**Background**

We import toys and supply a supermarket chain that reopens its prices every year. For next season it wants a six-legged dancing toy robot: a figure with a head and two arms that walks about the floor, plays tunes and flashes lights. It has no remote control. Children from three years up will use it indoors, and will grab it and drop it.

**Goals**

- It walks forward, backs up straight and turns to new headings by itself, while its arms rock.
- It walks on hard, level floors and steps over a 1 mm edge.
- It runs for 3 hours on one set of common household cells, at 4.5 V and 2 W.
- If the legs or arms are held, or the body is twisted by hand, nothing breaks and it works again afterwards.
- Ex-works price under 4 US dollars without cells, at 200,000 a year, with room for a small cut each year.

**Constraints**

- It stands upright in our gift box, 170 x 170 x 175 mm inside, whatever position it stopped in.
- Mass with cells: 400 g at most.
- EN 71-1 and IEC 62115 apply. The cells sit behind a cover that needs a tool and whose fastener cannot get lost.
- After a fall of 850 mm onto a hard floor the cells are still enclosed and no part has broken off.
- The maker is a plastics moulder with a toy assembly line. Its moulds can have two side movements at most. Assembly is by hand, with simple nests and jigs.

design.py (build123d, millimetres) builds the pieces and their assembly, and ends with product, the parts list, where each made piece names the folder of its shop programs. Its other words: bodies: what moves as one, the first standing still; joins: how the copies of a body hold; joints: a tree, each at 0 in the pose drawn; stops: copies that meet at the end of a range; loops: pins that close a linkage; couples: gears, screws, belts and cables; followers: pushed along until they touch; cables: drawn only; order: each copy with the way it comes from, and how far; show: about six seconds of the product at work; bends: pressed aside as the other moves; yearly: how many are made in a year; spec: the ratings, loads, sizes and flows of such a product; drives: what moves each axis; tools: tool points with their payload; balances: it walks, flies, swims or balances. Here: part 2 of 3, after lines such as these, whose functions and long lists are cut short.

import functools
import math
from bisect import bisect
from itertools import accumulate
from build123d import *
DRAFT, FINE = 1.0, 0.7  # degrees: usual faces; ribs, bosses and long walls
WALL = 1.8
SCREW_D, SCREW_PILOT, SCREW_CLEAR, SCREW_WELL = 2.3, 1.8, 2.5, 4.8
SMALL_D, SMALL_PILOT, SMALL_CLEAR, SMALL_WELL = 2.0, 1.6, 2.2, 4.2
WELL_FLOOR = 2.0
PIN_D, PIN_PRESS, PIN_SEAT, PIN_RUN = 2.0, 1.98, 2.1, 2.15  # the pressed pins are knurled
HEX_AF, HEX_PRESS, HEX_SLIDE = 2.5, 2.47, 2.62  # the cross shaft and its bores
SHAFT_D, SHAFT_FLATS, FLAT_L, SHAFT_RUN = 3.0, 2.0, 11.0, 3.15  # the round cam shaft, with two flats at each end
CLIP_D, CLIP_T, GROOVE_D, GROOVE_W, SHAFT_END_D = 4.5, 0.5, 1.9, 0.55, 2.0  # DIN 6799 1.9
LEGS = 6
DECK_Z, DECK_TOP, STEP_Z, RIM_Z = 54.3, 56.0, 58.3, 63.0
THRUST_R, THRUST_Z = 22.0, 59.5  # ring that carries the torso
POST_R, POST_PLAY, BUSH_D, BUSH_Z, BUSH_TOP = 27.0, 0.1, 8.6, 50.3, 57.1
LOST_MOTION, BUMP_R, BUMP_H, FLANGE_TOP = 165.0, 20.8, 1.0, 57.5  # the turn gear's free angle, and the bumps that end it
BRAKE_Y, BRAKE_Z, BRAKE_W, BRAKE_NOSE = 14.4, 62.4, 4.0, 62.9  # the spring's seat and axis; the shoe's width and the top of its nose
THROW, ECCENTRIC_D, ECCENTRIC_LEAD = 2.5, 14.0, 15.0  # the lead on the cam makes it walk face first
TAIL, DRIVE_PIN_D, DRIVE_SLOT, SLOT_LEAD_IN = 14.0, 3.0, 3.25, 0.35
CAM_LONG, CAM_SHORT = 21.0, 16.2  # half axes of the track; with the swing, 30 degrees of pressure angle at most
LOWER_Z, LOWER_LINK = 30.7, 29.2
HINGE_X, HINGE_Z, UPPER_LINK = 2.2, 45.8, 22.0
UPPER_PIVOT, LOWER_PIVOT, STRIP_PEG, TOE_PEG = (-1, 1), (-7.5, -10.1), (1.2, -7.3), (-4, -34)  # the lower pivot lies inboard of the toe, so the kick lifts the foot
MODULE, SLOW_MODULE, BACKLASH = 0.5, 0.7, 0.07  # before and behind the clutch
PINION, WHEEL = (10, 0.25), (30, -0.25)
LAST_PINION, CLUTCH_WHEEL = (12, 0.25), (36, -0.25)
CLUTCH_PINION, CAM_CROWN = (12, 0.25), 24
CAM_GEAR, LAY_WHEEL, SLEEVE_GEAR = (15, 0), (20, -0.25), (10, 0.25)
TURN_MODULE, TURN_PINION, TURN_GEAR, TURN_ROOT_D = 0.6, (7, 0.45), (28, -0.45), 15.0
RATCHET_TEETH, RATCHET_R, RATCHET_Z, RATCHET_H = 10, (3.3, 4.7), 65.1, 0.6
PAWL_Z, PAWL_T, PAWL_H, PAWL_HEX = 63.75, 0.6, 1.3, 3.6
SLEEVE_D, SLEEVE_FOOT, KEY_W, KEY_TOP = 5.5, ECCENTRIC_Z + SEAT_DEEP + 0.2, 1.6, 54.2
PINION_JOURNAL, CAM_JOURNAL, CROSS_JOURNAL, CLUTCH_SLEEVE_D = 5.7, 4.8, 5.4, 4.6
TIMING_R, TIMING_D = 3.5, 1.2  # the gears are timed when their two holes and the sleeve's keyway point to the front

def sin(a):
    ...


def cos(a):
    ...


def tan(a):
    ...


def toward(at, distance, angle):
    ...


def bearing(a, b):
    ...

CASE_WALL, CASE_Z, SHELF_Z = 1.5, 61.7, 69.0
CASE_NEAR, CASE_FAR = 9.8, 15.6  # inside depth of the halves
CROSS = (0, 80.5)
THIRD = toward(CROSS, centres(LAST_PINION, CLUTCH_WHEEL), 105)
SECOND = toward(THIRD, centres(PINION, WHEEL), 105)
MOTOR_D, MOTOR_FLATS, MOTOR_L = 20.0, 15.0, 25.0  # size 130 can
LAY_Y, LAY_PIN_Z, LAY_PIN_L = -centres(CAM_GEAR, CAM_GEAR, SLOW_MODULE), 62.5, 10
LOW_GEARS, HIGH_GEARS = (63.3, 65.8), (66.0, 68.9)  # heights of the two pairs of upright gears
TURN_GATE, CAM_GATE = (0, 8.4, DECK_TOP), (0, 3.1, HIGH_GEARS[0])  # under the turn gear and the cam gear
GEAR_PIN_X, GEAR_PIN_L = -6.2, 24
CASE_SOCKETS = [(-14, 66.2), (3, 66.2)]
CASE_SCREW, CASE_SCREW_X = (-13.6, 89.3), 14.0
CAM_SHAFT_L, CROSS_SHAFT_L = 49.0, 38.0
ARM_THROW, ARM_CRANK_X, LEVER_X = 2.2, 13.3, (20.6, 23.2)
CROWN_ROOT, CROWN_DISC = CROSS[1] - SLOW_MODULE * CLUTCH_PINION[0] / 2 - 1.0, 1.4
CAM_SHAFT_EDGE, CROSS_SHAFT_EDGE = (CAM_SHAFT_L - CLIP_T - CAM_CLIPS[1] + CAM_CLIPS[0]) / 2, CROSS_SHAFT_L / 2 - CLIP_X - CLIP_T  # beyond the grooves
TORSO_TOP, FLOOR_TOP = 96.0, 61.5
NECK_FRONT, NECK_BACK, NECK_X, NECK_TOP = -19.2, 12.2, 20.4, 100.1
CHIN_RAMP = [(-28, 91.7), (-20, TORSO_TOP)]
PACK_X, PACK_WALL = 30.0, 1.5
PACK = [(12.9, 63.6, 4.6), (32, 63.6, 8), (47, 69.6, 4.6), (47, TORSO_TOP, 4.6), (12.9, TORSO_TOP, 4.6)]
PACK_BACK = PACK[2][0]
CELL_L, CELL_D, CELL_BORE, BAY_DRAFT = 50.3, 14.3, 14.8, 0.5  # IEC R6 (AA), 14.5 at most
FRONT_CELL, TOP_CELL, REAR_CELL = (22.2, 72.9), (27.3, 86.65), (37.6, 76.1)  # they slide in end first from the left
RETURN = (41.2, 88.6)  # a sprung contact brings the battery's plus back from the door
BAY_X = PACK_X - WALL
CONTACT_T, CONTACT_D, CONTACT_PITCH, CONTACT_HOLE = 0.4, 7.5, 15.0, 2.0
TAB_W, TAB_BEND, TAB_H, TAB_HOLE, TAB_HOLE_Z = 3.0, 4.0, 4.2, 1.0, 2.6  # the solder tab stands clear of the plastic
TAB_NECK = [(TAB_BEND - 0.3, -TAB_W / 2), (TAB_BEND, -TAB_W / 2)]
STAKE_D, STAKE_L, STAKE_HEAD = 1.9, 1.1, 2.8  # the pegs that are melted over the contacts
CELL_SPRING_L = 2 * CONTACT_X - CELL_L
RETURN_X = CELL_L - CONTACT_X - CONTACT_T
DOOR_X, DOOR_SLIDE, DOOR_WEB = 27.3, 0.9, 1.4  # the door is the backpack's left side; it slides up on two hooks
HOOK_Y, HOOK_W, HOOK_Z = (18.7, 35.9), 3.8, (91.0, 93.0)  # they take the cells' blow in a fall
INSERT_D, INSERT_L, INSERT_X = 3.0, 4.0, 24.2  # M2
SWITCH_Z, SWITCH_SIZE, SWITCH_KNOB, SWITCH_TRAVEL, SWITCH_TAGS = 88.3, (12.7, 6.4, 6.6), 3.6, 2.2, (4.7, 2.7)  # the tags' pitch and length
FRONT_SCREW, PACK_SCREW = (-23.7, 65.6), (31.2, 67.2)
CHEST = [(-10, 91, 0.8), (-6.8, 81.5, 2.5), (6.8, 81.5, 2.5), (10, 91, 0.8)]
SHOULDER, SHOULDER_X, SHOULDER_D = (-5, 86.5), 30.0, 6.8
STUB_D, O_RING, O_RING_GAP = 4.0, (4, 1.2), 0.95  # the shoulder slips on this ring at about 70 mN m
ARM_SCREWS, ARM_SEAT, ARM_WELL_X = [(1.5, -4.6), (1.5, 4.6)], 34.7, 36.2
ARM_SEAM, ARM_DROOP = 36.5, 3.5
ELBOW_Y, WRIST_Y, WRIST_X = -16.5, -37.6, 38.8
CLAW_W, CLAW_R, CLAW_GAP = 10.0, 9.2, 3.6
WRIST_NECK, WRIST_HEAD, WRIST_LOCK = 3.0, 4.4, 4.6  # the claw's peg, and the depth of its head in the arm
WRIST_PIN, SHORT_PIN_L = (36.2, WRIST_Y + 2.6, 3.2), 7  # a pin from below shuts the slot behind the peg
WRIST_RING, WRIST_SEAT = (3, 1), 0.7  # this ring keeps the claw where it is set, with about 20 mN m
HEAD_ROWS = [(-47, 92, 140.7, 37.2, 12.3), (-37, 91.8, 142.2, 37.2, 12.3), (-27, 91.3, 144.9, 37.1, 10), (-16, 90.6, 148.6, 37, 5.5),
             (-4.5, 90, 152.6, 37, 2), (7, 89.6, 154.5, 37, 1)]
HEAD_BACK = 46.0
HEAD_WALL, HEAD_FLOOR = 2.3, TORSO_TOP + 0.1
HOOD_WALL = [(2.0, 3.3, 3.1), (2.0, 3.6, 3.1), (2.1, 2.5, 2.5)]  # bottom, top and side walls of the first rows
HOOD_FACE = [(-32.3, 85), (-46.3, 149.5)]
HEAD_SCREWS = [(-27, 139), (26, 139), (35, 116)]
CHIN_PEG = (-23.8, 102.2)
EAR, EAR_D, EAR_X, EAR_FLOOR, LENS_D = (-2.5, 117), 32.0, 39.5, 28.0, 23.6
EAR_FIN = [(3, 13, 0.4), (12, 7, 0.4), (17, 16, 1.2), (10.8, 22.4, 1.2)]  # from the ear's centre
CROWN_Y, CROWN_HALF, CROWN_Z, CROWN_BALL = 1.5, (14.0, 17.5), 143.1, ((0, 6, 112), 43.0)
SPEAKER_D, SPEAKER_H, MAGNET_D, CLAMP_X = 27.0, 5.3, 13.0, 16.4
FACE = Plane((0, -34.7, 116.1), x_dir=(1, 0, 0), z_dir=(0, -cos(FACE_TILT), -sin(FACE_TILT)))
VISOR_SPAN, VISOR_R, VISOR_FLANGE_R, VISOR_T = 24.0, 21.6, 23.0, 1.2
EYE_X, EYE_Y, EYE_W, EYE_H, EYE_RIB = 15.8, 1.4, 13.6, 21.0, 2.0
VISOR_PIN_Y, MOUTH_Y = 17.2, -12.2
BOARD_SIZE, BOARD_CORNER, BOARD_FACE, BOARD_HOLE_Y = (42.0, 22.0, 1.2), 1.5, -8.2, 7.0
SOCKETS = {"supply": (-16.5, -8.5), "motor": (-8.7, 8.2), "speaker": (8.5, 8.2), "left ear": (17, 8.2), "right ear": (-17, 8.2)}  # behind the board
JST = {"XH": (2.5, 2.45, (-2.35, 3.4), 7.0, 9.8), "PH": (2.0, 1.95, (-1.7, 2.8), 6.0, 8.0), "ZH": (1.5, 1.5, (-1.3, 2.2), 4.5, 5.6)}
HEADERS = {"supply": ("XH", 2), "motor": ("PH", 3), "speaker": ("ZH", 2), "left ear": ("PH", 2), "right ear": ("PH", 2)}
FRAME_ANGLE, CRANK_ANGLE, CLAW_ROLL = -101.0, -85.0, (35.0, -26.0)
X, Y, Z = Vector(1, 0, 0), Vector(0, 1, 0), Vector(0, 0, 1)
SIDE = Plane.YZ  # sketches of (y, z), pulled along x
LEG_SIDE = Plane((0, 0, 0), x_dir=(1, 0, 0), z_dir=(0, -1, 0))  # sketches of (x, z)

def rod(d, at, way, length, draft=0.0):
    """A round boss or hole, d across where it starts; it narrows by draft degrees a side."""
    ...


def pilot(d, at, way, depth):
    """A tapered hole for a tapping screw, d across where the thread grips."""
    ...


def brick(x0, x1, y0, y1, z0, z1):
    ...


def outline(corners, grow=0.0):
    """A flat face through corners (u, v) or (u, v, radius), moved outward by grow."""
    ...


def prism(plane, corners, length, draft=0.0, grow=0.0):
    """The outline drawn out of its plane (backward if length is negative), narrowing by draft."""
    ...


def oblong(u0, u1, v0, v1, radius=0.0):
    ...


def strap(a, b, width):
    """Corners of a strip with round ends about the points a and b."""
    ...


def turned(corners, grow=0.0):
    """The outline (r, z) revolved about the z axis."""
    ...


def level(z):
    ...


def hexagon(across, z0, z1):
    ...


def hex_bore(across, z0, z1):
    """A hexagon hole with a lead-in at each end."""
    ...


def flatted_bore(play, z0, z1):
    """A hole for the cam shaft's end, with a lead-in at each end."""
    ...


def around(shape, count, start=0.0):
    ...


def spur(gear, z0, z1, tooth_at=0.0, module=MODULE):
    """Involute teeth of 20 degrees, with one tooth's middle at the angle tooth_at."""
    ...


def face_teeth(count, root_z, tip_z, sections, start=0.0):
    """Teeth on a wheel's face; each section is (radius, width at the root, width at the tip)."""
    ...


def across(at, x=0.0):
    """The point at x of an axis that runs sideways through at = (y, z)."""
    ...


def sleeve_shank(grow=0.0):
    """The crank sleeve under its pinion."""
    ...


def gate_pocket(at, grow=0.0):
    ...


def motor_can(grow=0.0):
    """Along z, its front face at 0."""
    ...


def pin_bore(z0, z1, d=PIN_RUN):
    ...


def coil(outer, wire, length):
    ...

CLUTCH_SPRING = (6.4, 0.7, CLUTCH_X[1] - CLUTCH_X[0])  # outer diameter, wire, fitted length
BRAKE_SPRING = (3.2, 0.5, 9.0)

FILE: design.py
CELL_SPRING = (4.6, 0.4, CELL_SPRING_L)


def make_brake_spring():
    return coil(*BRAKE_SPRING)


def make_clutch_spring():
    return coil(*CLUTCH_SPRING)


def make_cell_spring():
    return coil(*CELL_SPRING)


def grooved_bar(length, edge):
    """What the lathe leaves of a bar: a chamfer and a clip's groove at each end."""
    end, corner = length / 2, SHAFT_END_D / 2 + 0.6
    half = [(0, end), (SHAFT_END_D / 2, end), (corner, end - 0.6), (corner, end - edge), (GROOVE_D / 2, end - edge), (GROOVE_D / 2, end - edge - GROOVE_W), (corner, end - edge - GROOVE_W)]
    return turned(half + [(r, -z) for r, z in half[::-1]])


def make_cross_shaft():
    """Nothing runs on its hexagon: the arm cranks and the pinion's hub are its journals."""
    with BuildPart() as shaft:
        add(hexagon(HEX_AF, -CROSS_SHAFT_L / 2, CROSS_SHAFT_L / 2))
        add(grooved_bar(CROSS_SHAFT_L, CROSS_SHAFT_EDGE), mode=Mode.INTERSECT)
    return shaft.part


def make_cam_shaft():
    """Round where the crank sleeve runs on it. The cam has two like lobes, so either way of the flats is right."""
    with BuildPart() as shaft:
        Cylinder(SHAFT_D / 2, CAM_SHAFT_L)
        add(grooved_bar(CAM_SHAFT_L, CAM_SHAFT_EDGE), mode=Mode.INTERSECT)
        end = CAM_SHAFT_L / 2
        for ends in ((end - FLAT_L, end), (-end, FLAT_L - end)):
            add(around(brick(-2, 2, SHAFT_FLATS / 2, 2, *ends), 2), mode=Mode.SUBTRACT)
    return shaft.part


def make_arm_crank():
    """Journal, disc and crank pin at each end of the cross shaft."""
    with BuildPart() as crank:
        disc = CASE_FAR + CASE_WALL + 0.2
        add([rod(CROSS_JOURNAL, (0, 0, ARM_CRANK_X), Z, disc - ARM_CRANK_X), rod(7.8, (0, 0, disc), Z, LEVER_X[0] - 0.3 - disc)])
        add(rod(DRIVE_PIN_D, (ARM_THROW, 0, LEVER_X[0] - 0.3), Z, LEVER_X[1] - LEVER_X[0] + 0.3))
        add(hex_bore(HEX_PRESS, ARM_CRANK_X, CROSS_SHAFT_L / 2)[:2], mode=Mode.SUBTRACT)
    return crank.part


def make_cam_crown():
    with BuildPart() as crown:
        root, foot = CROWN_ROOT, SHELF_Z + CASE_WALL + 0.1
        add([rod(19.2, (0, 0, root), -Z, CROWN_DISC), rod(7, (0, 0, root - CROWN_DISC), -Z, root - CROWN_DISC - foot, DRAFT)])
        add(face_teeth(CAM_CROWN, root, root + 1.4, [(7.9, 1.2, 0.55), (8.6, 1.8, 0.7), (9.5, 2.2, 0.5)]))
        add(flatted_bore(-0.03, foot, root), mode=Mode.SUBTRACT)
    return crown.part


def timing_hole():
    return rod(TIMING_D, (0, -TIMING_R, HIGH_GEARS[1]), -Z, 2)


def make_cam_gear():
    with BuildPart() as gear:
        top = SHELF_Z + CASE_WALL + 0.1
        add([spur(CAM_GEAR, *HIGH_GEARS, -90, SLOW_MODULE), rod(CAM_JOURNAL, (0, 0, HIGH_GEARS[1]), Z, top - HIGH_GEARS[1])])
        add([*flatted_bore(-0.03, HIGH_GEARS[0], top), timing_hole(), gate_pocket(CAM_GATE)], mode=Mode.SUBTRACT)
    return gear.part


def lay_phase(gear):
    """A tooth's angle when a gap faces the middle of the robot."""
    return 90 + 180 / gear[0]


def saw_tooth(corners, radii):
    """A tooth on a wheel's face, between two radii; its corners are (angle, z)."""
    return Solid.make_loft([Wire.make_polygon([(r, r * tan(angle), z) for angle, z in corners]) for r in radii], ruled=True)


def make_lay_gear():
    """Two wheels in one, on a steel pin, with a face ratchet inside the lower."""
    with BuildPart() as gear:
        top = HIGH_GEARS[1] - 0.1  # only the hub can touch the shelf
        add([spur(CAM_GEAR, LOW_GEARS[1], top - 0.1, lay_phase(CAM_GEAR), SLOW_MODULE), spur(LAY_WHEEL, *LOW_GEARS, lay_phase(LAY_WHEEL), SLOW_MODULE), rod(5.4, (0, 0, top), -Z, 1)])
        add([rod(2 * RATCHET_R[1] + 0.3, (0, 0, RATCHET_Z), -Z, 2, -DRAFT), *pin_bore(RATCHET_Z, top), timing_hole()], mode=Mode.SUBTRACT)
        crest = RATCHET_Z - RATCHET_H
        add(around(saw_tooth([(0, RATCHET_Z), (-0.2, crest), (-4, crest), (-22, RATCHET_Z)], (RATCHET_R[0] - 0.2, RATCHET_R[1] + 0.3)), RATCHET_TEETH))
    return gear.part


def make_turn_pinion():
    with BuildPart() as pinion:
        top = PAWL_Z + PAWL_H
        add([spur(TURN_PINION, FLANGE_TOP + 0.4, CASE_Z, lay_phase(TURN_PINION) + CRANK_ANGLE / 2, TURN_MODULE), rod(PINION_JOURNAL, (0, 0, CASE_Z), Z, PAWL_Z - CASE_Z)])
        add(rod(6.5, (0, 0, PAWL_Z), -Z, PAWL_Z - CASE_Z - CASE_WALL - 0.05))  # rests on the case's floor and keeps the pawl up
        add(hexagon(PAWL_HEX, PAWL_Z, top))
        add(pin_bore(LAY_PIN_Z - 0.1, top)[::2], mode=Mode.SUBTRACT)  # the lay pin's end
    return pinion.part


def make_pawl():
    """Two curved leaves whose noses click under the ratchet going forward and are taken along in reverse, when the lay gear's rim backs the leaves."""
    with BuildPart() as pawl:
        inner, outer = RATCHET_R
        with BuildSketch():
            with BuildLine():
                rim, eye = CenterArc((0, 0), outer, 0, 165), CenterArc((0, 0), inner, 0, 138)
                Line(rim @ 0, eye @ 0)
                Polyline(rim @ 1, toward((0, 0), 2.6, 165), toward((0, 0), 2.6, 130), eye @ 1)
            add(make_face().rotate(Axis.Z, 180))
        extrude(amount=PAWL_T)
        add([rod(5.8, (0, 0, 0), Z, PAWL_H), *around(saw_tooth([(0.4, PAWL_T), (0.6, PAWL_H), (5, PAWL_H), (16, PAWL_T)], (inner + 0.02, outer - 0.22)), 2)])
        add(hexagon(PAWL_HEX - 0.03, 0, PAWL_H), mode=Mode.SUBTRACT)
    return pawl.part


def sleeve_bore():
    """A plain land at the foot runs on the cam shaft; above it the bore is relieved."""
    r, foot, top = SHAFT_RUN / 2, SLEEVE_FOOT, LOW_GEARS[1]
    return turned([(0, foot), (r, foot), (r, foot + 6), (r + 0.15, top - 0.3), (r + 0.45, top), (0, top)])


def make_crank_sleeve():
    with BuildPart() as sleeve:
        end, half = SLEEVE_FOOT, KEY_W / 2
        add(sleeve_shank())
        chamfer(sleeve.edges().sort_by(Axis.Z)[0], 0.3)
        add(spur(SLEEVE_GEAR, *LOW_GEARS, -90, SLOW_MODULE))
        keyway = [(-half - 0.4, end), (half + 0.4, end), (half, end + 0.4), (half - 0.04, KEY_TOP), (0.04 - half, KEY_TOP), (-half, end + 0.4)]
        add([prism(LEG_SIDE, keyway, 4), sleeve_bore()], mode=Mode.SUBTRACT)
    return sleeve.part


# ---------------------------------------------------------------- torso
def torso_cone(inset=0.0):
    """The torso's round body, all the way round."""
    with BuildPart() as cone:
        with BuildSketch(LEG_SIDE):
            with BuildLine():
                wall = ThreePointArc((31.1 - inset, 58), (29 - inset, 75), (25.9 - inset, 91))
                top = TangentArc(wall @ 1, (21 - inset, 97.5 - inset), tangent=wall % 1)
                Polyline(top @ 1, (0, 97.5 - inset), (0, 58), wall @ 0)
            make_face()
        revolve(axis=Axis.Z)
    return cone.part


def neck_plan(grow, z0, z1):
    corners = [(-3, NECK_FRONT), (NECK_X, NECK_FRONT + 0.4, 5), (NECK_X, NECK_BACK - 0.4, 5), (-3, NECK_BACK)]
    return prism(level(z0), corners, z1 - z0, grow=grow)


def backpack(inset=0.0):
    with BuildPart() as pack:
        add(prism(SIDE, PACK, PACK_X - WALL * inset / PACK_WALL, FINE, -inset))
        fillet(pack.faces().sort_by(Axis.X)[-1].edges(), 4 - 1.2 * inset)
    return pack.part


@functools.cache
def torso_body(share=0.0):
    """The half at +x: its outside, or with share 1 the room inside."""
    inset = WALL * share
    with BuildPart() as body:
        add(torso_cone(inset))
        add(prism(SIDE, [(-35, THRUST_Z), (35, THRUST_Z), (35, TORSO_TOP - 0.4), (0, TORSO_TOP), *CHIN_RAMP[::-1], (-35, 88)], 32, FINE, -inset), mode=Mode.INTERSECT)
        add(prism(LEG_SIDE.offset(-40), [(27.5 - inset, 57), (40, 57), (40, 99), (25.8 - inset, 99)], 80), mode=Mode.SUBTRACT)
        add(backpack(PACK_WALL * share))
    return body.part


def torso_notches():
    """Openings that run out to the seam: neck, floor, the brake's channel and window, chest plate and switch."""
    back, low, knob = PACK_BACK - PACK_WALL, BRAKE_Z - BRAKE_SPRING[0] / 2, SWITCH_KNOB / 2 + 0.15
    return [neck_plan(-1.5, 92, NECK_TOP + 1),
            prism(level(57), [(-1, -14.4), (4, -14, 2), (9.7, -5, 6), (9.7, 9.6, 8), (-1, 9.8)], 6),
            *(prism(SIDE, plan, BRAKE_W / 2 + 0.1, FINE, 0.12) for plan in (oblong(BRAKE_Y + 0.12, 28.5, low, 2 * BRAKE_Z - low), oblong(28, 32, low, BRAKE_NOSE))),
            prism(LEG_SIDE.offset(21), CHEST, 9, grow=0.1),
            brick(0, knob + SWITCH_TRAVEL / 2, back - 0.4, PACK_BACK + 1, SWITCH_Z - knob, SWITCH_Z + knob)]


def torso_recesses():
    return [prism(SIDE.offset(PACK_X + 0.5), strap((41.2, 72.6), (41.2, 87.4), 3.2), -1.3, 3)]


def end_contact_plan(*tab):
    """A disc that narrows toward +x, to these corners of one side."""
    r = CONTACT_D / 2
    side = [(-r, -r, r - 0.02), (r * tan(22.5), -r, r - 0.5), *tab]
    return side + [(x, -y, *radius) for x, y, *radius in side[::-1]]


def contact_seat(at, angle, bridge):
    """A contact's outline on a side wall, and the place of its peg."""
    if bridge:
        return strap(at, toward(at, CONTACT_PITCH, angle), CONTACT_D), toward(at, CONTACT_PITCH / 2, angle)
    return [(*toward(toward(at, x, angle), y, angle + 90), *radius) for x, y, *radius in end_contact_plan((TAB_BEND + 2 * CONTACT_T, -TAB_W / 2))], at


def stake(at, x, way, staked):
    """A peg from a contact's seat at x: as moulded, or melted down to a head."""
    if not staked:
        return rod(STAKE_D, across(at, x), way, CONTACT_T + STAKE_L)
    return rod(STAKE_D, across(at, x), way, CONTACT_T) + rod(STAKE_HEAD, across(at, x) + way * CONTACT_T, way, STAKE_L * (STAKE_D / STAKE_HEAD) ** 2)


# The current runs from the top cell's minus through top, front and rear cell to the return contact. Each contact: its place, its way, and whether it is a bridge
RIGHT_CONTACTS = [(REAR_CELL, bearing(REAR_CELL, FRONT_CELL), True), (TOP_CELL, 170, False)]
DOOR_CONTACTS = [(FRONT_CELL, bearing(FRONT_CELL, TOP_CELL), True), (RETURN, bearing(RETURN, REAR_CELL), True)]
RETURN_CONTACT = (RETURN, 180, False)


def cell_bores():
    return [rod(CELL_BORE, across(at, DOOR_X), -X, DOOR_X, -BAY_DRAFT) for at in (FRONT_CELL, TOP_CELL, REAR_CELL)]


def torso_half():
    with BuildPart() as half:
        add(torso_body())
        # Neck with a flange that the head closes round
        add(neck_plan(0, 93, NECK_TOP - 1) & brick(0, 30, -30, 30, 90, 110))
        add(neck_plan(1.2, 97, 101) & prism(SIDE, oblong(-30, 30, HEAD_FLOOR + HEAD_WALL + 0.05, NECK_TOP), 24, FINE))
        add(rod(11, across(SHOULDER, 24), X, SHOULDER_X - 24.2, DRAFT))
        add(torso_body(1), mode=Mode.SUBTRACT)
        # Walls give each cell a way of its own and shut off gearbox and switch; ribs guide the brake and back the switch; pegs hold the gearbox
        front = [(13.1, 60.5), (16.2, 60.5), (16.2, 65.5), (14.7, 67), (14.7, 76.6), (18.3, 80.2), (20.7, 80.3), (21.3, 81.9), (19.8, 84), (19.8, 89.9), (18.2, 89.9), (18.2, 82.4), (13.1, 77.3)]
        rear = [(34.8, 83.6), (46.2, 83.6), (46.2, 85.2), (39.4, 85.2), (39.4, 86.4), (37.6, 86.4), (37.6, 85.2), (36.3, 85.2), (36.3, 89.9), (34.8, 89.9)]
        plans = [front, rear, oblong(22.6, 24.4, 60.5, 65.45), oblong(37.9, 40.1, 90.3, TORSO_TOP - 0.4)]
        ribs = [*(prism(SIDE.offset(BAY_X + 0.5), plan, -BAY_X - 0.5, BAY_DRAFT) for plan in plans),
                *(rod(3.6, across(at, CASE_NEAR + CASE_WALL + 0.05), X, 17, -FINE) for at in CASE_SOCKETS),
                rod(9, across(SHOULDER, LEVER_X[1] + 0.2), X, 4, -DRAFT)]
        add([rib & torso_body(0.5) for rib in ribs])
        wide, deep, high = SWITCH_SIZE
        add(prism(SIDE, oblong(PACK_BACK - PACK_WALL - deep, PACK_BACK - PACK_WALL, SWITCH_Z - high / 2, SWITCH_Z + high / 2), wide / 2 + 0.05, FINE, 0.12), mode=Mode.SUBTRACT)
        add([*torso_notches(), rod(SHOULDER_D + 0.2, across(SHOULDER, SHOULDER_X), -X, 8, FINE)], mode=Mode.SUBTRACT)
    return half.part


def screw_well(at, floor_x, d):
    return rod(d, across(at, floor_x), X, 40 - floor_x, -FINE)


TORSO_WELLS = [(FRONT_SCREW, 0, SCREW_WELL, SCREW_CLEAR), (PACK_SCREW, 0, SMALL_WELL, SMALL_CLEAR), (CASE_SCREW, CASE_SCREW_X, SCREW_WELL, SCREW_CLEAR)]
DOOR_SCREW_X = DOOR_X + DOOR_WEB


def door_room():
    return brick(DOOR_X, 40, 12, 50, RIM_Z - 0.5, 97)


def door_pockets(grow=0.0):
    """Seats that open toward the door: for the return contact and for the insert, with room for the screw's tip to slide."""
    return [prism(SIDE.offset(RETURN_X - grow), contact_seat(*RETURN_CONTACT)[0], 7, -BAY_DRAFT, 0.1 + grow),
            rod(INSERT_D + 2 * grow, across(PACK_SCREW, INSERT_X), -X, INSERT_L + 1 + grow), rod(SMALL_WELL + 2 * grow, across(PACK_SCREW, INSERT_X - grow), X, 5, -BAY_DRAFT)]


def door_ways():
    """Through the wall behind the door: one mouth for the three cells, and a slot for the hooks."""
    wall = DOOR_X - PACK_WALL
    return [prism(SIDE.offset(wall - 0.1), [FRONT_CELL, REAR_CELL, TOP_CELL], 3, grow=3),
            prism(SIDE.offset(wall - 1.6), oblong(HOOK_Y[0] - HOOK_W / 2, HOOK_Y[1] + HOOK_W / 2, HOOK_Z[0] - DOOR_SLIDE, HOOK_Z[1]), 4, grow=0.1)]


def make_torso_left(staked=True):
    with BuildPart() as half:
        add(torso_half())
        # Bosses, the wall behind the door, and a pocket for the return contact with a slot for its tab
        corner = [(35.2, 84.2), (PACK_BACK, 84.2), (PACK_BACK, TORSO_TOP), (38.3, TORSO_TOP), (38.3, 92.9), (35.2, 90.8)]
        bosses = [rod(5, across(FRONT_SCREW), X, 25, -FINE), rod(4, across(PACK_SCREW), X, 29, -FINE), rod(6.2, across(PACK_SCREW, INSERT_X - INSERT_L - 2), X, 9, -FINE),
                  prism(SIDE.offset(DOOR_X - PACK_WALL), PACK, 3), prism(SIDE.offset(DOOR_X), corner, RETURN_X - 1.2 - DOOR_X, BAY_DRAFT)]
        add([boss & torso_body(0.5) for boss in bosses])
        y, z = RETURN[0] - TAB_BEND, RETURN[1]
        tab = prism(SIDE.offset(RETURN_X - 2), oblong(y - 2 * CONTACT_T, y + 0.7, z - TAB_W / 2, z + TAB_W / 2), 2, grow=0.08)
        add([door_room(), *cell_bores(), *door_ways(), tab, *door_pockets()], mode=Mode.SUBTRACT)
        add([pilot(SCREW_PILOT, across(FRONT_SCREW), X, 12), pilot(SMALL_PILOT, across(PACK_SCREW), X, 10)], mode=Mode.SUBTRACT)
        add(stake(RETURN, RETURN_X, X, staked))
    return half.part


def make_torso_right(staked=True):
    with BuildPart() as half:
        add(torso_half())
        add(prism(SIDE.offset(20), oblong(FRONT_SCREW[0] - 2.6, FRONT_SCREW[0] + 2.6, THRUST_Z + 1, FRONT_SCREW[1]), -20, FINE) & torso_body(0.5))
        for at, x, well, clear in TORSO_WELLS:
            add(rod(well + 2, across(at, x), X, 30 - x, -FINE) & torso_body(0.5))
            add([screw_well(at, x + WELL_FLOOR, well), rod(clear, across(at, x), X, 3)], mode=Mode.SUBTRACT)
        add([*cell_bores(), *torso_recesses()], mode=Mode.SUBTRACT)
        # Seats for two contacts, and a rib under the roof that keeps the switch's lead out of the top cell's reach
        seats = [contact_seat(*contact) for contact in RIGHT_CONTACTS]
        add([prism(SIDE.offset(BAY_X - 0.7), plan, 1.2, grow=1.1) & torso_body(0.5) for plan, _ in seats])
        add(prism(SIDE.offset(BAY_X + 0.5), oblong(20, 35, 91.7, 93), -5.2, FINE) & torso_body(0.5))
        add([prism(SIDE.offset(BAY_X), plan, -1, grow=0.1) for plan, _ in seats], mode=Mode.SUBTRACT)
        add([stake(peg, BAY_X, -X, staked) for _, peg in seats])
        mirror(about=Plane.YZ, mode=Mode.REPLACE)
    return half.part


def make_chest_plate():
    with BuildPart() as plate:
        add(prism(LEG_SIDE.offset(18), CHEST, 12, FINE) & (torso_cone(-0.4) - torso_cone(WALL + 0.5)))
        add(prism(LEG_SIDE.offset(18), [(-10.8, 89.5), (-7.8, 80.3, 2), (7.8, 80.3, 2), (10.8, 89.5)], 12) & (torso_cone(WALL + 0.03) - torso_cone(WALL + 1.1)))  # flange
    return plate.part

def make_battery_door(staked=True):
    """With its screw undone, a nail in the long recess draws it down, and the cells' springs lift it off."""
    with BuildPart() as door:
        add(backpack() & door_room())
        # Two hooks, seats for two bridges, and a web that keeps the waisted screw
        (low, high), toe = HOOK_Z, DOOR_X - PACK_WALL - 0.1
        hook = [(DOOR_X, low), (DOOR_X, high), (toe, high), (toe, high + DOOR_SLIDE - 0.3), (toe - 0.3, high + DOOR_SLIDE), (toe - 1.3, high + DOOR_SLIDE), (toe - 1.3, low)]
        add([prism(LEG_SIDE.offset(-y - HOOK_W / 2), hook, HOOK_W) for y in HOOK_Y])
        seats = [contact_seat(*contact) for contact in DOOR_CONTACTS]
        add([prism(SIDE.offset(BAY_X), plan, DOOR_X - BAY_X, grow=0.1) for plan, _ in seats], mode=Mode.SUBTRACT)
        add([*torso_recesses(), screw_well(PACK_SCREW, DOOR_SCREW_X, SMALL_WELL), rod(SMALL_PILOT, across(PACK_SCREW, DOOR_X), X, DOOR_WEB)], mode=Mode.SUBTRACT)
        add([stake(peg, BAY_X, -X, staked) for _, peg in seats])
    return door.part


def make_bridge_contact():
    with BuildPart() as contact:
        with BuildSketch():
            with Locations((CONTACT_PITCH / 2, 0)):
                SlotCenterToCenter(CONTACT_PITCH, CONTACT_D)
                Circle(CONTACT_HOLE / 2, mode=Mode.SUBTRACT)
        extrude(amount=CONTACT_T)
    return contact.part


def make_end_contact():
    with BuildPart() as contact:
        add(prism(Plane.XY, end_contact_plan(*TAB_NECK), CONTACT_T))
        t, x = CONTACT_T, TAB_BEND
        add(prism(LEG_SIDE.offset(-TAB_W / 2), [(x, 0), (x + 2 * t, 0, 2 * t), (x + 2 * t, TAB_H), (x + t, TAB_H), (x + t, t, t), (x, t)], TAB_W))
        add([rod(CONTACT_HOLE, (0, 0, 0), Z, t), rod(TAB_HOLE, (x, 0, TAB_HOLE_Z), X, 1)], mode=Mode.SUBTRACT)
    return contact.part


# ---------------------------------------------------------------- arms
def forearm_section(y, x0, x1, half, corner):
    lean = half - 0.12
    points = [(x0, corner - half), (x0 + corner, -lean), (ARM_SEAM, -half), (x1 - corner, -lean), (x1, corner - half)]
    return Wire.make_polygon([(x, y, z) for x, z in points + [(x, -z) for x, z in points[::-1]]])


def arm_core_out():
    # Hollow under the forearm and elbow
    return prism(level(-20), [(34.2, -8.8), (35.8, -29.4), (40.3, -29.4), (38.2, -8.8)], 21.9, FINE, 0.2)


def wrist_pin_hole():
    return [rod(PIN_PRESS, WRIST_PIN, -Z, 25), rod(PIN_D + 0.4, (*WRIST_PIN[:2], WRIST_PIN[2] - SHORT_PIN_L - 0.3), -Z, 20)]


def keyhole():
    """The wrist peg goes in sideways: slots for its neck, its ring and its head."""
    start, lock, seat, neck = SIDE.offset(30), WRIST_Y + WRIST_LOCK, WRIST_RING[0] / 2 + WRIST_RING[1] + 0.2, WRIST_NECK / 2 + 0.1
    slot = [(30, -neck - 0.12), (WRIST_X + neck, -neck, neck - 0.02), (WRIST_X + neck, neck, neck - 0.02), (30, neck + 0.12)]
    return [prism(LEG_SIDE.offset(-lock - 0.8), slot, WRIST_LOCK + 1.8),
            prism(start, oblong(WRIST_Y - 1, WRIST_Y + WRIST_SEAT, -seat, seat), WRIST_X + seat - 30, FINE, 0.1),
            prism(start, oblong(lock, lock + 1.8, -WRIST_HEAD / 2, WRIST_HEAD / 2), 14, FINE, 0.2)]


def arm_wells(grow=0.0):
    return [rod(SMALL_WELL + grow, across(at, ARM_WELL_X), X, 5, -DRAFT) for at in ARM_SCREWS]


def make_arm_left():
    with BuildPart() as arm:
        seam = SIDE.offset(ARM_SEAM)
        block = [(-8, -5.5, 2), (-5, -9.8, 2), (3.2, -9.8, 4), (6.4, -4, 6), (6.4, 4, 6), (3.2, 9.8, 4), (-5, 9.8, 2), (-8, 5.5, 2)]
        add([prism(seam, block, 3.3, 2), prism(seam, block, SHOULDER_X - ARM_SEAM, DRAFT)])
        chamfer(arm.faces().sort_by(Axis.X)[-1].edges(), 0.8)
        add(Solid.make_loft([forearm_section(-7, 32, 39.6, 4.3, 0.8), forearm_section(ELBOW_Y, 32.9, 41, 3.9, 0.8)], ruled=True))
        add(Solid.make_loft([forearm_section(ELBOW_Y, 33.3, 41.2, 3.5, 1), forearm_section(-23, 33.7, 42, 3.7, 1.2), forearm_section(WRIST_Y, 34.2, 43.4, 4.9, 1.8)], ruled=True))
        add([rod(8.8, (ARM_SEAM, ELBOW_Y, 0), X, 5.3, 2), rod(8.8, (ARM_SEAM, ELBOW_Y, 0), -X, 4, 2)])
        add([rod(5.6, (41.8, ELBOW_Y, 0), -X, 0.5, 20), brick(38.6, 41, 0.7, 2.3, -4, 4)], mode=Mode.SUBTRACT)
        # The shoulder is hollow toward the torso, with two seats for the hub
        add(prism(SIDE.offset(SHOULDER_X), block, 6.3, DRAFT, -1.4), mode=Mode.SUBTRACT)
        add([rod(6.2, across(at, ARM_SEAT), X, 2, -DRAFT) for at in ARM_SCREWS])
        add([*arm_wells(), *(rod(SMALL_CLEAR, across(at, ARM_SEAT), X, 2) for at in ARM_SCREWS)], mode=Mode.SUBTRACT)
        end = prism(level(-6), [(30, WRIST_Y - 1), (45, WRIST_Y - 1), (45, WRIST_Y + 0.14), (ARM_SEAM, WRIST_Y + 0.02), (30, WRIST_Y + 0.12)], 12)
        add([end, *wrist_pin_hole(), *keyhole(), arm_core_out()], mode=Mode.SUBTRACT)
    return arm.part


def make_arm_right():
    with BuildPart() as arm:
        add(make_arm_left())
        mirror(about=Plane.YZ, mode=Mode.REPLACE)
    return arm.part


def make_claw():
    """A thin C-shaped wall round a web, with a lip at each tip."""
    with BuildPart() as claw:
        both = lambda side: side + [(-x, y, r) for x, y, r in side[::-1]]
        outside = both([(2.6, -9.6, 1), (9.2, -6.2, 2.5), (9.7, 2.6, 10), (5, CLAW_R, 6)])
        pocket = both([(3.1, -6.6, 0), (3.1, -8, 0), (8, -5.5, 1.3), (8.5, 2.2, 8.8), (4.4, CLAW_R - 1.2, 4.8)])
        for way in (1, -1):
            add(prism(Plane.XY, outside, way * CLAW_W / 2, DRAFT))
            add(prism(level(way * CLAW_W / 2), pocket, way * (1.2 - CLAW_W / 2), DRAFT), mode=Mode.SUBTRACT)
        for way in (1, -1):
            add([rod(11, (0, -0.4, 0), Z * way, 1.2), prism(level(way * CLAW_W / 2), oblong(-CLAW_GAP / 2, CLAW_GAP / 2, -11, -4), -way * CLAW_W / 2, DRAFT)], mode=Mode.SUBTRACT)
        add([rod(WRIST_NECK, (0, CLAW_R - 0.8, 0), Y, WRIST_LOCK + 0.9), rod(WRIST_HEAD, (0, CLAW_R + WRIST_LOCK, 0), Y, 1.7)])
    return claw.part


def make_arm_lever():
    # Its slot points along +x, at the cross shaft
    with BuildPart() as lever:
        reach = math.dist(SHOULDER, CROSS)
        with BuildSketch(level(LEVER_X[0])):
            Circle(3.8)
            with Locations((reach / 2 + 1.4, 0)):
                SlotCenterToCenter(reach + 2, 6)
            Circle(STUB_D / 2 + 0.1, mode=Mode.SUBTRACT)
            with Locations((reach, 0)):
                SlotCenterToCenter(2 * ARM_THROW + 0.2, DRIVE_SLOT, mode=Mode.SUBTRACT)
        extrude(amount=LEVER_X[1] - LEVER_X[0])
    return lever.part


def make_shoulder_hub():
    # Runs in the torso's wall, between the lever and the arm
    with BuildPart() as hub:
        shoulder = LEVER_X[1] + O_RING_GAP
        add([rod(STUB_D, (0, 0, shoulder), -Z, shoulder - LEVER_X[0], FINE), rod(SHOULDER_D, (0, 0, SHOULDER_X), -Z, SHOULDER_X - shoulder, FINE)])
        with BuildSketch(level(SHOULDER_X)):
            Circle(SHOULDER_D / 2 + 0.6)
            add(outline(strap(*ARM_SCREWS, 4.6)))
        extrude(amount=2.4)
        add([rod(4.3, (*at, SHOULDER_X + 2.4), Z, ARM_SEAT - SHOULDER_X - 2.4, DRAFT) for at in ARM_SCREWS])
        add([pilot(SMALL_PILOT, (*at, ARM_SEAT), -Z, ARM_SEAT - SHOULDER_X) for at in ARM_SCREWS], mode=Mode.SUBTRACT)
        add([rod(SMALL_CLEAR, (0, 0, LEVER_X[0]), Z, shoulder - LEVER_X[0], FINE), pilot(SMALL_PILOT, (0, 0, shoulder), Z, 5.6)], mode=Mode.SUBTRACT)
    return hub.part


# ---------------------------------------------------------------- head
def helmet_section(y, low, high, half, flat):
    """Half the outline at y: flat top and bottom with draft, and a round side."""
    middle, rise = (low + high) / 2, (high - low) / 2
    fine = [Vector(flat * k / 20, y, -rise) for k in range(20)] + [Vector(flat + (half - flat) * sin(a), y, -rise * cos(a)) for a in range(91)]
    fine = [Vector(p.X, y, p.Z * (1 - 0.025 * min(p.X, half / 3) / rise)) for p in fine]
    run = [0, *accumulate((b - a).length for a, b in zip(fine, fine[1:]))]
    spots = [(bisect(run, s := run[-1] * k / 8) - 1, s) for k in range(8)]
    lower = [fine[i] + (fine[i + 1] - fine[i]) * ((s - run[i]) / (run[i + 1] - run[i])) for i, s in spots]
    points = [Vector(p.X, y, middle + p.Z) for p in lower] + [Vector(half, y, middle)] + [Vector(p.X, y, middle - p.Z) for p in lower[::-1]]
    ways = [Vector(way, 0, 0.025) * (run[-1] / 8) for way in (1, -1)]
    return Wire([Edge.make_spline(points, ways, parameters=list(range(17)), scale=False), Edge.make_line(points[-1], points[0])])


def hood_front():
    """All that lies in front of the hood's slanted face."""
    return prism(SIDE.offset(45), [*HOOD_FACE, (-70, HOOD_FACE[1][1]), (-70, HOOD_FACE[0][1])], -46, FINE, 0.3)


@functools.cache
def helmet(share=0.0):
    """The half at +x: its outside, or with share 1 the room inside."""
    walls = HOOD_WALL + [(HEAD_WALL,) * 3] * 3
    rows = [(y, low + share * a, high - share * b, half - share * c, flat) for (y, low, high, half, flat), (a, b, c) in zip(HEAD_ROWS, walls)]
    y, low, high, half, flat = rows[-1]
    middle, rise, deep = (low + high) / 2, (high - low) / 2, HEAD_BACK - share * HEAD_WALL - y
    rows += [(y + deep * sin(a), middle - rise * cos(a), middle + rise * cos(a), half * cos(a), flat * cos(a)) for a in (17, 33, 48, 62, 75, 86)]
    with BuildPart() as body:
        add(Solid.make_loft([helmet_section(*row) for row in rows]))
        ramp = [(y, z + HEAD_FLOOR - TORSO_TOP) for y, z in CHIN_RAMP]
        add(prism(SIDE, [(-50, 80), *ramp, (55, HEAD_FLOOR), (55, 170), (-50, 170)], 45, FINE, -share * HEAD_WALL), mode=Mode.INTERSECT)
    return body.part


def ear_plan(x, length, grow=0.0, draft=DRAFT):
    """The bezel with its fin, from x along the ear's axis."""
    plane = Plane(across(EAR, x), x_dir=Y, z_dir=X)
    return [rod(EAR_D + 2 * grow, across(EAR, x), X * math.copysign(1, length), abs(length), draft), prism(plane, EAR_FIN, length, draft, grow)]


def visor_plate(radius, z, thick, draft=0.0):
    return prism(level(z), strap((-VISOR_SPAN / 2, 0), (VISOR_SPAN / 2, 0), 2 * radius), thick, draft)


def crown_plan(grow, z0, z1, draft=0.0):
    rings = [Wire.make_ellipse(CROWN_HALF[1] + g, CROWN_HALF[0] + g, Plane((0, CROWN_Y, z), x_dir=Y, z_dir=Z)) for z, g in ((z0, grow + (z1 - z0) * tan(draft)), (z1, grow))]
    return Solid.make_loft(rings, ruled=True) if draft else Solid.extrude(Face(rings[0]), Z * (z1 - z0))


def visor_groove():
    gap = prism(SIDE, oblong(-40, 40, -VISOR_T - 0.4, 0.4), 40, FINE)
    return (visor_plate(VISOR_FLANGE_R + 0.1, -3, 5) & gap).moved(FACE.location)


def head_notches():
    return [neck_plan(0.1, 92, HEAD_FLOOR + HEAD_WALL + 1), crown_plan(0.15, 144, 157), visor_groove()]


def ear_pocket():
    return ear_plan(EAR_FLOOR + 12, -12, 0.35, FINE)


@functools.cache
def head_half():
    with BuildPart() as half:
        add(helmet())
        add(hood_front(), mode=Mode.SUBTRACT)
        hood = half.faces().filter_by(GeomType.PLANE).sort_by(Axis.Y)[0]
        fillet([e for e in hood.edges() if e.center().X > 1], 1.1)
        # A cup behind the ear, and a block for the crown plate's tab
        inside = [*ear_plan(40, EAR_FLOOR - WALL - 40, 2.0, FINE), prism(SIDE.offset(30), oblong(CROWN_Y - 4.5, CROWN_Y + 4.5, CROWN_Z - 1.5, 152), -10.5, DRAFT)]
        add(helmet(1).cut(*inside), mode=Mode.SUBTRACT)
        add([*head_notches(), *ear_pocket(), rod(3.05, across(EAR, 20), X, 10), brick(19, 22.8, CROWN_Y - 3.05, CROWN_Y + 3.05, CROWN_Z - 0.05, CROWN_Z + 1.55)], mode=Mode.SUBTRACT)
    return half.part


def make_head_left():
    with BuildPart() as half:
        add(head_half())
        add([rod(d, across(at), X, 36, -FINE) & helmet(0.5) for at, d in [*((at, 4.8) for at in HEAD_SCREWS), (CHIN_PEG, 3.6)]])
        y, z = HEAD_SCREWS[0]
        add(prism(SIDE.offset(22), oblong(y - 2.1, y + 2.1, z, z + 5), -22, FINE) & helmet(0.5))
        add([pilot(SCREW_PILOT, across(at), X, 13) for at in HEAD_SCREWS], mode=Mode.SUBTRACT)
        add([rod(2.2, across(CHIN_PEG), -X, 3), rod(2.2, across(CHIN_PEG, -3), -X, 0.4, 45)])
    return half.part


def make_head_right():
    with BuildPart() as half:
        add(head_half())
        add([rod(d, across(at), X, 36, -FINE) & helmet(0.5) for at, d in [*((at, SCREW_WELL + 2.2) for at in HEAD_SCREWS), (CHIN_PEG, 4.2)]])
        add([*(screw_well(at, WELL_FLOOR, SCREW_WELL) for at in HEAD_SCREWS), *(rod(SCREW_CLEAR, across(at), X, 3) for at in HEAD_SCREWS), rod(2.45, across(CHIN_PEG), X, 16, FINE)], mode=Mode.SUBTRACT)
        mirror(about=Plane.YZ, mode=Mode.REPLACE)
    return half.part


def make_crown_plate():
    with BuildPart() as crown:
        centre, radius = CROWN_BALL
        ball = lambda r: Solid.make_sphere(r, Plane(centre, z_dir=Y, x_dir=-Z))
        add(crown_plan(-0.15, CROWN_Z, 157, DRAFT) & ball(radius))
        add(prism(level(CROWN_Z), oblong(-22.5, 22.5, CROWN_Y - 3, CROWN_Y + 3, 1), 1.5))  # tabs and the speaker's bosses
        add([rod(4.4, (x, CROWN_Y, CROWN_Z), -Z, SPEAKER_H, DRAFT) for x in (-CLAMP_X, CLAMP_X)])
        add(crown_plan(-1.65, CROWN_Z, 157, DRAFT) & ball(radius - WALL), mode=Mode.SUBTRACT)
        add([prism(level(148), strap((x, -10.5), (x, 8), 3), 9) for x in (-3.8, 3.8)], mode=Mode.SUBTRACT)  # the sound leaves here
        add([pilot(SMALL_PILOT, (x, CROWN_Y, CROWN_Z - SPEAKER_H), Z, 5.6) for x in (-CLAMP_X, CLAMP_X)], mode=Mode.SUBTRACT)
    return crown.part


def make_speaker_clamp():
    # A bar across the speaker's magnet
    with BuildPart() as clamp:
        with BuildSketch():
            SlotCenterToCenter(2 * CLAMP_X, 6)
            Circle(MAGNET_D / 2 + 1.3)
        extrude(amount=-1.5)
        with BuildSketch():
            Circle(MAGNET_D / 2 + 1.3)
            Circle(MAGNET_D / 2 + 0.1, mode=Mode.SUBTRACT)
        extrude(amount=1.2)
        with Locations((-CLAMP_X, 0), (CLAMP_X, 0)):
            Hole(SMALL_CLEAR / 2)
    return clamp.part


def ear_bezel():
    """For the left ear, with z along its axis."""
    with BuildPart() as bezel:
        r, high = EAR_D / 2, EAR_X - EAR_FLOOR
        add(prism(Plane.XY, EAR_FIN, high - 1, FINE))
        add(prism(level(high - 1), [(7.4, 14.4, 0.4), (11.6, 10.8, 0.4), (14.8, 15.9, 0.5), (10.9, 19.9, 0.5)], 2.5 - high, FINE), mode=Mode.SUBTRACT)
        add(turned([(0, 0), (r, 0), (r - 0.15, high - 1), (r - 1, high - 0.2), (LENS_D / 2 + 0.7, high + 0.3), (0, high + 0.3)]))
        add(turned([(0, 0), (r - 1.6, 0), (r - 1.75, high - 1.8), (LENS_D / 2 + 0.1, high - 1.8), (LENS_D / 2 + 0.1, high + 1), (0, high + 1)]), mode=Mode.SUBTRACT)
    return bezel.part


def make_ear_bezel_left():
    return ear_bezel()


def make_ear_bezel_right():
    with BuildPart() as bezel:
        add(ear_bezel())
        mirror(about=Plane.YZ, mode=Mode.REPLACE)
    return bezel.part


def make_ear_lens():
    """A dome of diamond facets, on a skirt whose shoulder lies behind the bezel's lip."""
    r, seat, rise, rings, facets = LENS_D / 2 - 0.3, EAR_X - EAR_FLOOR - 1.8, 3.4, 10, 22
    foot = seat + 1.9

    def spot(ring, k, lift=0.0):
        share = 1 - ring / (rings + 2)
        return Vector(*toward((0, 0), r * share, 360 * k / facets), foot + 0.2 + rise * (1 - share ** 2) + lift * (0.4 + 0.6 * share))

    flat = lambda k: Vector(*toward((0, 0), r, 360 * k / facets), seat)
    faces = [[flat(k) for k in range(facets)], [spot(rings, k) for k in range(facets)]]
    for k in range(facets):
        faces += [[flat(k), flat(k + 1), spot(0, k + 1), spot(0, k)], *([spot(a, k), spot(a, k + 1), spot(b, k + 0.5)] for a, b in ((0, 1), (rings, rings - 1)))]
        for ring in range(1, rings):
            middle = k + (ring + 1) % 2 / 2
            corners = [spot(ring - 1, middle), spot(ring, middle + 0.5), spot(ring + 1, middle), spot(ring, middle - 0.5)]
            faces += [[a, b, spot(ring, middle, 0.45)] for a, b in zip(corners, corners[1:] + corners[:1])]
    with BuildPart() as lens:
        add(Solid(Shell([Face(Wire.make_polygon(points)) for points in faces])).fix())
        add(turned([(0, 0), (r + 2.2, 0), (r + 2.05, seat), (r + 0.3, seat), (r + 0.25, foot), (0, foot)]))
        add(turned([(0, 0), (r + 0.9, 0), (r + 0.75, seat - 1.3), (r - 1.2, seat - 1.3), (r - 1.3, foot - 0.6), (r * 0.6, foot + rise * 0.64 - 1.4), (r * 0.25, foot + rise - 1.7), (0, foot + rise - 1.6)]), mode=Mode.SUBTRACT)
    return lens.part


def make_visor():
    with BuildPart() as visor:
        add(visor_plate(VISOR_FLANGE_R, -VISOR_T, VISOR_T))
        add(visor_plate(VISOR_R, 0, 2, 3))
        fillet(visor.faces().sort_by(Axis.Z)[-1].edges(), 0.8)
        add(visor_plate(VISOR_R - VISOR_T, -VISOR_T, 2), mode=Mode.SUBTRACT)
        add(rod(2.2, (0, VISOR_PIN_Y, 0.8), -Z, 2.8))
    return visor.part


def eye_plan(x, grow, z, thick):
    return prism(level(z), oblong(x - EYE_W / 2, x + EYE_W / 2, EYE_Y - EYE_H / 2, EYE_Y + EYE_H / 2, EYE_W / 2), thick, grow=grow)


def make_face_plate():
    with BuildPart() as plate:
        radius, back = VISOR_R - VISOR_T - 0.05, -6.0
        section = [(MOUTH_Y - 0.1, back), (MOUTH_Y + 1.3, back), (MOUTH_Y + 1.45, -1.3), (30, -1.3), (30, 0.3), (MOUTH_Y, 0.3)]
        add(visor_plate(radius, back - 1, 8) & prism(SIDE.offset(-40), section, 80))
        # The mouth lies deeper, with four holes, two ribs and a smile
        add(visor_plate(radius + 0.6, back, 1.4) & brick(-40, 40, -30, MOUTH_Y + 1, -9, 9))
        add([prism(level(back + 1), oblong(x - 0.65, x + 0.65, 0.6 - radius, MOUTH_Y + 0.5), 5.2, DRAFT) for x in (-14.6, 14.6)])
        add((rod(20, (0, -5.6, back + 1), Z, 3) - rod(17.8, (0, -5.6, back + 1), Z, 3)) & brick(-9, 9, -20, MOUTH_Y + 0.5, -9, 9))
        with Locations(*((x, -15.7) for x in (-19.4, -10.2, 10.2, 19.4))):
            Hole(2.4)
        add([eye_plan(x, 1.1, 0, 0.8) for x in (-EYE_X, EYE_X)])
        add([*(eye_plan(x, 0.03, -2, 4) for x in (-EYE_X, EYE_X)), rod(2.25, (0, VISOR_PIN_Y, -2), Z, 4)], mode=Mode.SUBTRACT)
        # Bosses for the board
        for y in (EYE_Y - BOARD_HOLE_Y, EYE_Y + BOARD_HOLE_Y):
            add(rod(4.4, (0, y, -1), -Z, -1 - BOARD_FACE, DRAFT))
            add(pilot(SMALL_PILOT, (0, y, BOARD_FACE), Z, -1.4 - BOARD_FACE), mode=Mode.SUBTRACT)
    return plate.part


def make_eye_lens():
    with BuildPart() as lens:
        add([eye_plan(0, 1.2, -2.4, 1.1), eye_plan(0, 0, -1.3, 1.4)])
        ribs = [rod(1.4, (-8, EYE_Y + EYE_RIB * k, 0.02), X, 16) for k in range(-4, 5)]
        add([rib & eye_plan(0, -0.3, 0, 1) for rib in ribs])
    return lens.part


def make_board():
    with BuildPart() as board:
        with BuildSketch():
            RectangleRounded(*BOARD_SIZE[:2], BOARD_CORNER)
            with Locations((0, -BOARD_HOLE_Y), (0, BOARD_HOLE_Y)):
                Circle(SMALL_CLEAR / 2, mode=Mode.SUBTRACT)
        extrude(amount=BOARD_SIZE[2])
    return board.part


# ---------------------------------------------------------------- bought parts
def make_motor():
    with BuildPart() as motor:
        add([motor_can(), rod(10, (0, 0, -MOTOR_L), -Z, 2), rod(6, (0, 0, 0), Z, 1.6)])
        add([brick(x - 0.8, x + 0.8, MOTOR_FLATS / 2, MOTOR_FLATS / 2 + 2, -23, -22.6) for x in (-4, 4)])  # solder tags
        add(rod(PIN_D + 0.05, (0, 0, 1.6), -Z, 26), mode=Mode.SUBTRACT)
        add(rod(12.2, (0, 0, -3), -Z, 16.2), mode=Mode.SUBTRACT)
    return motor.part


def make_motor_rotor():
    with BuildPart() as rotor:
        add([rod(PIN_D, (0, 0, 9.5), -Z, 33.8), rod(12, (0, 0, -3.1), -Z, 16)])
    return rotor.part


def tapping_screw(d, length, flange=0.0):
    with BuildPart() as screw:
        head = 0.95 * d
        rim = [(flange / 2, 0), (flange / 2, 0.5), (head, 0.5)] if flange else [(head, 0)]
        add(turned([(0, -length), (0.1 * d, -length), (d / 2, 0.8 * d - length), (d / 2, 0), *rim, (head, 0.48 * d), (0.64 * d, 0.83 * d), (0, 0.83 * d)]))
        add(around(brick(-0.5 * d, 0.5 * d, -0.11 * d, 0.11 * d, 0.4 * d, d), 4)[:2], mode=Mode.SUBTRACT)
    return screw.part


def make_screw():
    return tapping_screw(SCREW_D, 8)


def make_small_screw():
    return tapping_screw(SMALL_D, 6)


def make_flange_screw():
    return tapping_screw(SCREW_D, 6, 6.6)


def make_shoulder_screw():
    return tapping_screw(SMALL_D, 8, 5.2)


def o_ring(bore, cord):
    with BuildPart() as ring:
        Torus((bore + cord) / 2, cord / 2)
    return ring.part


def make_friction_ring():
    return o_ring(*O_RING)


def make_wrist_ring():
    return o_ring(*WRIST_RING)


def make_clip():
    """It opens toward +x."""
    with BuildPart() as clip:
        with BuildSketch():
            Circle(CLIP_D / 2)
            Circle(GROOVE_D / 2, mode=Mode.SUBTRACT)
            with Locations((CLIP_D / 2, 0)):
                Rectangle(CLIP_D, 1.65, mode=Mode.SUBTRACT)
        extrude(amount=CLIP_T)
    return clip.part


def dowel(length):
    with BuildPart() as pin:
        Cylinder(PIN_D / 2, length, align=(Align.CENTER, Align.CENTER, Align.MIN))
        chamfer(pin.edges().filter_by(GeomType.CIRCLE), 0.2)
    return pin.part


def make_gear_pin():
    return dowel(GEAR_PIN_L)


def make_short_pin():
    return dowel(SHORT_PIN_L)


def make_lay_pin():
    return dowel(LAY_PIN_L)


DOOR_SCREW_L, DOOR_THREAD_L = 8, 2.8


def make_door_screw():
    """Its waist stays in the door's web when the thread is out of the insert."""
    with BuildPart() as screw:
        r, neck = SMALL_D / 2, DOOR_THREAD_L - DOOR_SCREW_L
        add(turned([(0, -DOOR_SCREW_L), (r - 0.25, -DOOR_SCREW_L), (r, 0.25 - DOOR_SCREW_L), (r, neck), (0.72, neck), (0.72, 0), (1.9, 0), (1.9, 1.2, 0.6), (0, 1.2)]))
        add(around(brick(-1, 1, -0.22, 0.22, 0.3, 2), 4)[:2], mode=Mode.SUBTRACT)
    return screw.part


def make_door_insert():
    with BuildPart() as insert:
        Cylinder(INSERT_D / 2, INSERT_L, align=(Align.CENTER, Align.CENTER, Align.MAX))
        Hole(SMALL_D / 2)
    return insert.part


def make_cell():
    with BuildPart() as cell:
        Cylinder(CELL_D / 2, CELL_L - 1.2, align=(Align.CENTER, Align.CENTER, Align.MIN))
        chamfer(cell.edges().filter_by(GeomType.CIRCLE), 0.4)
        add(rod(5.1, (0, 0, CELL_L - 1.2), Z, 1.2))
    return cell.part


def make_speaker():
    with BuildPart() as speaker:
        add(turned([(0, -0.6), (SPEAKER_D / 2 - 1.5, -0.6), (SPEAKER_D / 2 - 1.5, 0), (SPEAKER_D / 2, 0), (SPEAKER_D / 2, -1.8), (MAGNET_D / 2, -3.2), (MAGNET_D / 2, -SPEAKER_H), (0, -SPEAKER_H)]))
    return speaker.part


def make_ear_lamp():
    with BuildPart() as lamp:
        add(turned([(0, 0), (1.9, 0), (1.9, 1), (1.5, 1), (1.5, 5.16, 1.45), (0, 5.16)]))
        add([brick(x - 0.25, x + 0.25, -0.25, 0.25, -4, 0) for x in (-1.25, 1.25)])
    return lamp.part


def make_switch():
    """Its face is at y = 0."""
    with BuildPart() as switch:
        (wide, deep, high), (pitch, tag), knob = SWITCH_SIZE, SWITCH_TAGS, SWITCH_KNOB / 2 + 0.05
        add([brick(-wide / 2, wide / 2, -deep, 0, -high / 2, high / 2), *(brick(x - 0.6, x + 0.6, -deep - tag, -deep, -0.3, 0.3) for x in (-pitch, 0, pitch))])
        add([brick(-knob - SWITCH_TRAVEL / 2, knob + SWITCH_TRAVEL / 2, -0.5, 0, -knob, knob), brick(-4 - SWITCH_TRAVEL / 2, 4 + SWITCH_TRAVEL / 2, -4, -0.4, -2.6, 2.6)], mode=Mode.SUBTRACT)
    return switch.part


def make_switch_slider():
    with BuildPart() as slider:
        half = SWITCH_KNOB / 2
        add([brick(-half, half, -0.5, 4, -half, half), brick(-4, 4, -3.95, -0.45, -2.55, 2.55)])
    return slider.part


def header_sizes(pair):
    """Half the length of this pair of leads' header, its two sides, and its height, bare and with the plug."""
    series, ways = HEADERS[pair]
    pitch, end, sides, high, mated = JST[series]
    return pitch * (ways - 1) / 2 + end, *sides, high, mated


def end_pins(pair):
    """Where the header's first and last pin stand on the board."""
    (x, y), (series, ways) = SOCKETS[pair], HEADERS[pair]
    return [(x + side * JST[series][0] * (ways - 1) / 2, y) for side in (-1, 1)]


def jst_socket(pair):
    """Its pins stand at y = 0, and a slot in one wall takes the plug's key."""
    half, near, far, high, _ = header_sizes(pair)
    with BuildPart() as socket:
        add(brick(-half, half, near, far, -high, 0))
        add([brick(0.5 - half, half - 0.5, near + 0.5, far - 0.5, -high, -1.7), brick(-0.5, 0.5, far - 0.8, far + 0.2, -high, -3)], mode=Mode.SUBTRACT)
    return socket.part


def jst_plug(pair):
    half, near, far, high, mated = header_sizes(pair)
    with BuildPart() as plug:
        add([brick(0.49 - half, half - 0.49, near + 0.49, far - 0.49, -high, -1.75), brick(0.05 - half, half - 0.05, near, far, -mated, -high), brick(-0.4, 0.4, far - 0.8, far, -high, -3.2)])
    return plug.part


def make_socket():
    return jst_socket("left ear")


def make_plug():
    return jst_plug("left ear")


def make_supply_socket():
    return jst_socket("supply")


def make_supply_plug():
    return jst_plug("supply")


def make_motor_socket():
    return jst_socket("motor")


def make_motor_plug():
    return jst_plug("motor")


def make_speaker_socket():
    return jst_socket("speaker")


def make_speaker_plug():
    return jst_plug("speaker")


FUSE_L = 12.0


def make_fuse():
    """A strap with a nickel tab at each end."""
    with BuildPart() as fuse:
        add([brick(3, FUSE_L - 3, -1.1, 1.1, 0, 0.9), brick(0, 3, -1.1, 1.1, 0, 0.15), brick(FUSE_L - 3, FUSE_L, -1.1, 1.1, 0.75, 0.9)])
    return fuse.part


# ---------------------------------------------------------------- where everything stands
def meshed(angle, gear, at, other, other_at):
    """The angle of the other gear when it is in mesh."""
    line = bearing(at, other_at)
    return line + 180 + 180 / other[0] - (angle - line) * gear[0] / other[0]


def leg_places(k):
    """Places of the post, the lower link, the leg and the upper link of leg k."""
    angle, cam = FRAME_ANGLE + 360 * k / LEGS, CRANK_ANGLE / 2
    swivel = -math.degrees(math.asin(THROW * sin(CRANK_ANGLE + ECCENTRIC_LEAD - angle) / TAIL))
    post = Rot(0, 0, angle) * Pos(POST_R, 0, 0) * Rot(0, 0, swivel)
    at, way = (Vector(cos(a - cam) / CAM_LONG, sin(a - cam) / CAM_SHORT) for a in (angle, angle + swivel))
    at *= POST_R
    pin_x = (math.sqrt(at.dot(way) ** 2 - way.dot(way) * (at.dot(at) - 1)) - at.dot(way)) / way.dot(way)
    lower, hinge, span = (pin_x + LOWER_LINK, LOWER_Z), (HINGE_X, HINGE_Z), math.dist(LOWER_PIVOT, UPPER_PIVOT)
    apart = math.dist(lower, hinge)
    lean = bearing(lower, hinge) - math.degrees(math.acos((span ** 2 + apart ** 2 - UPPER_LINK ** 2) / (2 * span * apart)))
    leg = post * Pos(lower[0], 0, lower[1]) * Rot(0, bearing(LOWER_PIVOT, UPPER_PIVOT) - lean, 0) * Pos(-LOWER_PIVOT[0], 0, -LOWER_PIVOT[1])
    return post, post * Pos(pin_x, 0, LOWER_Z), leg, post * Pos(HINGE_X, 0, HINGE_Z) * Rot(0, -bearing(hinge, toward(lower, span, lean)), 0)


def sideways(at, angle=0.0, x=0.0, side=1):
    """A place whose z axis points along x (side 1) or -x, and whose x axis lies at this angle from y toward z."""
    return Plane(across(at, x), x_dir=(0, cos(angle), sin(angle)), z_dir=X * side).location


def downward(x, y, z):
    return Pos(x, y, z) * Rot(180, 0, 0)


FRAME_PLACE, CRANK_PLACE, CAM_PLACE = Rot(0, 0, FRAME_ANGLE), Rot(0, 0, CRANK_ANGLE), Rot(0, 0, CRANK_ANGLE / 2)
LAY_PLACE = Pos(0, LAY_Y, 0) * Rot(0, 0, -CRANK_ANGLE / 2)
SWAY = toward((0, 0), THROW, CRANK_ANGLE + ECCENTRIC_LEAD - FRAME_ANGLE)
LEG_PLACES = [leg_places(k) for k in range(LEGS)]
CROSS_ANGLE = -CRANK_ANGLE - 4 * 360 / CLUTCH_PINION[0]
THIRD_ANGLE = meshed(CROSS_ANGLE, CLUTCH_WHEEL, CROSS, LAST_PINION, THIRD)
SECOND_ANGLE = meshed(THIRD_ANGLE, WHEEL, THIRD, PINION, SECOND)
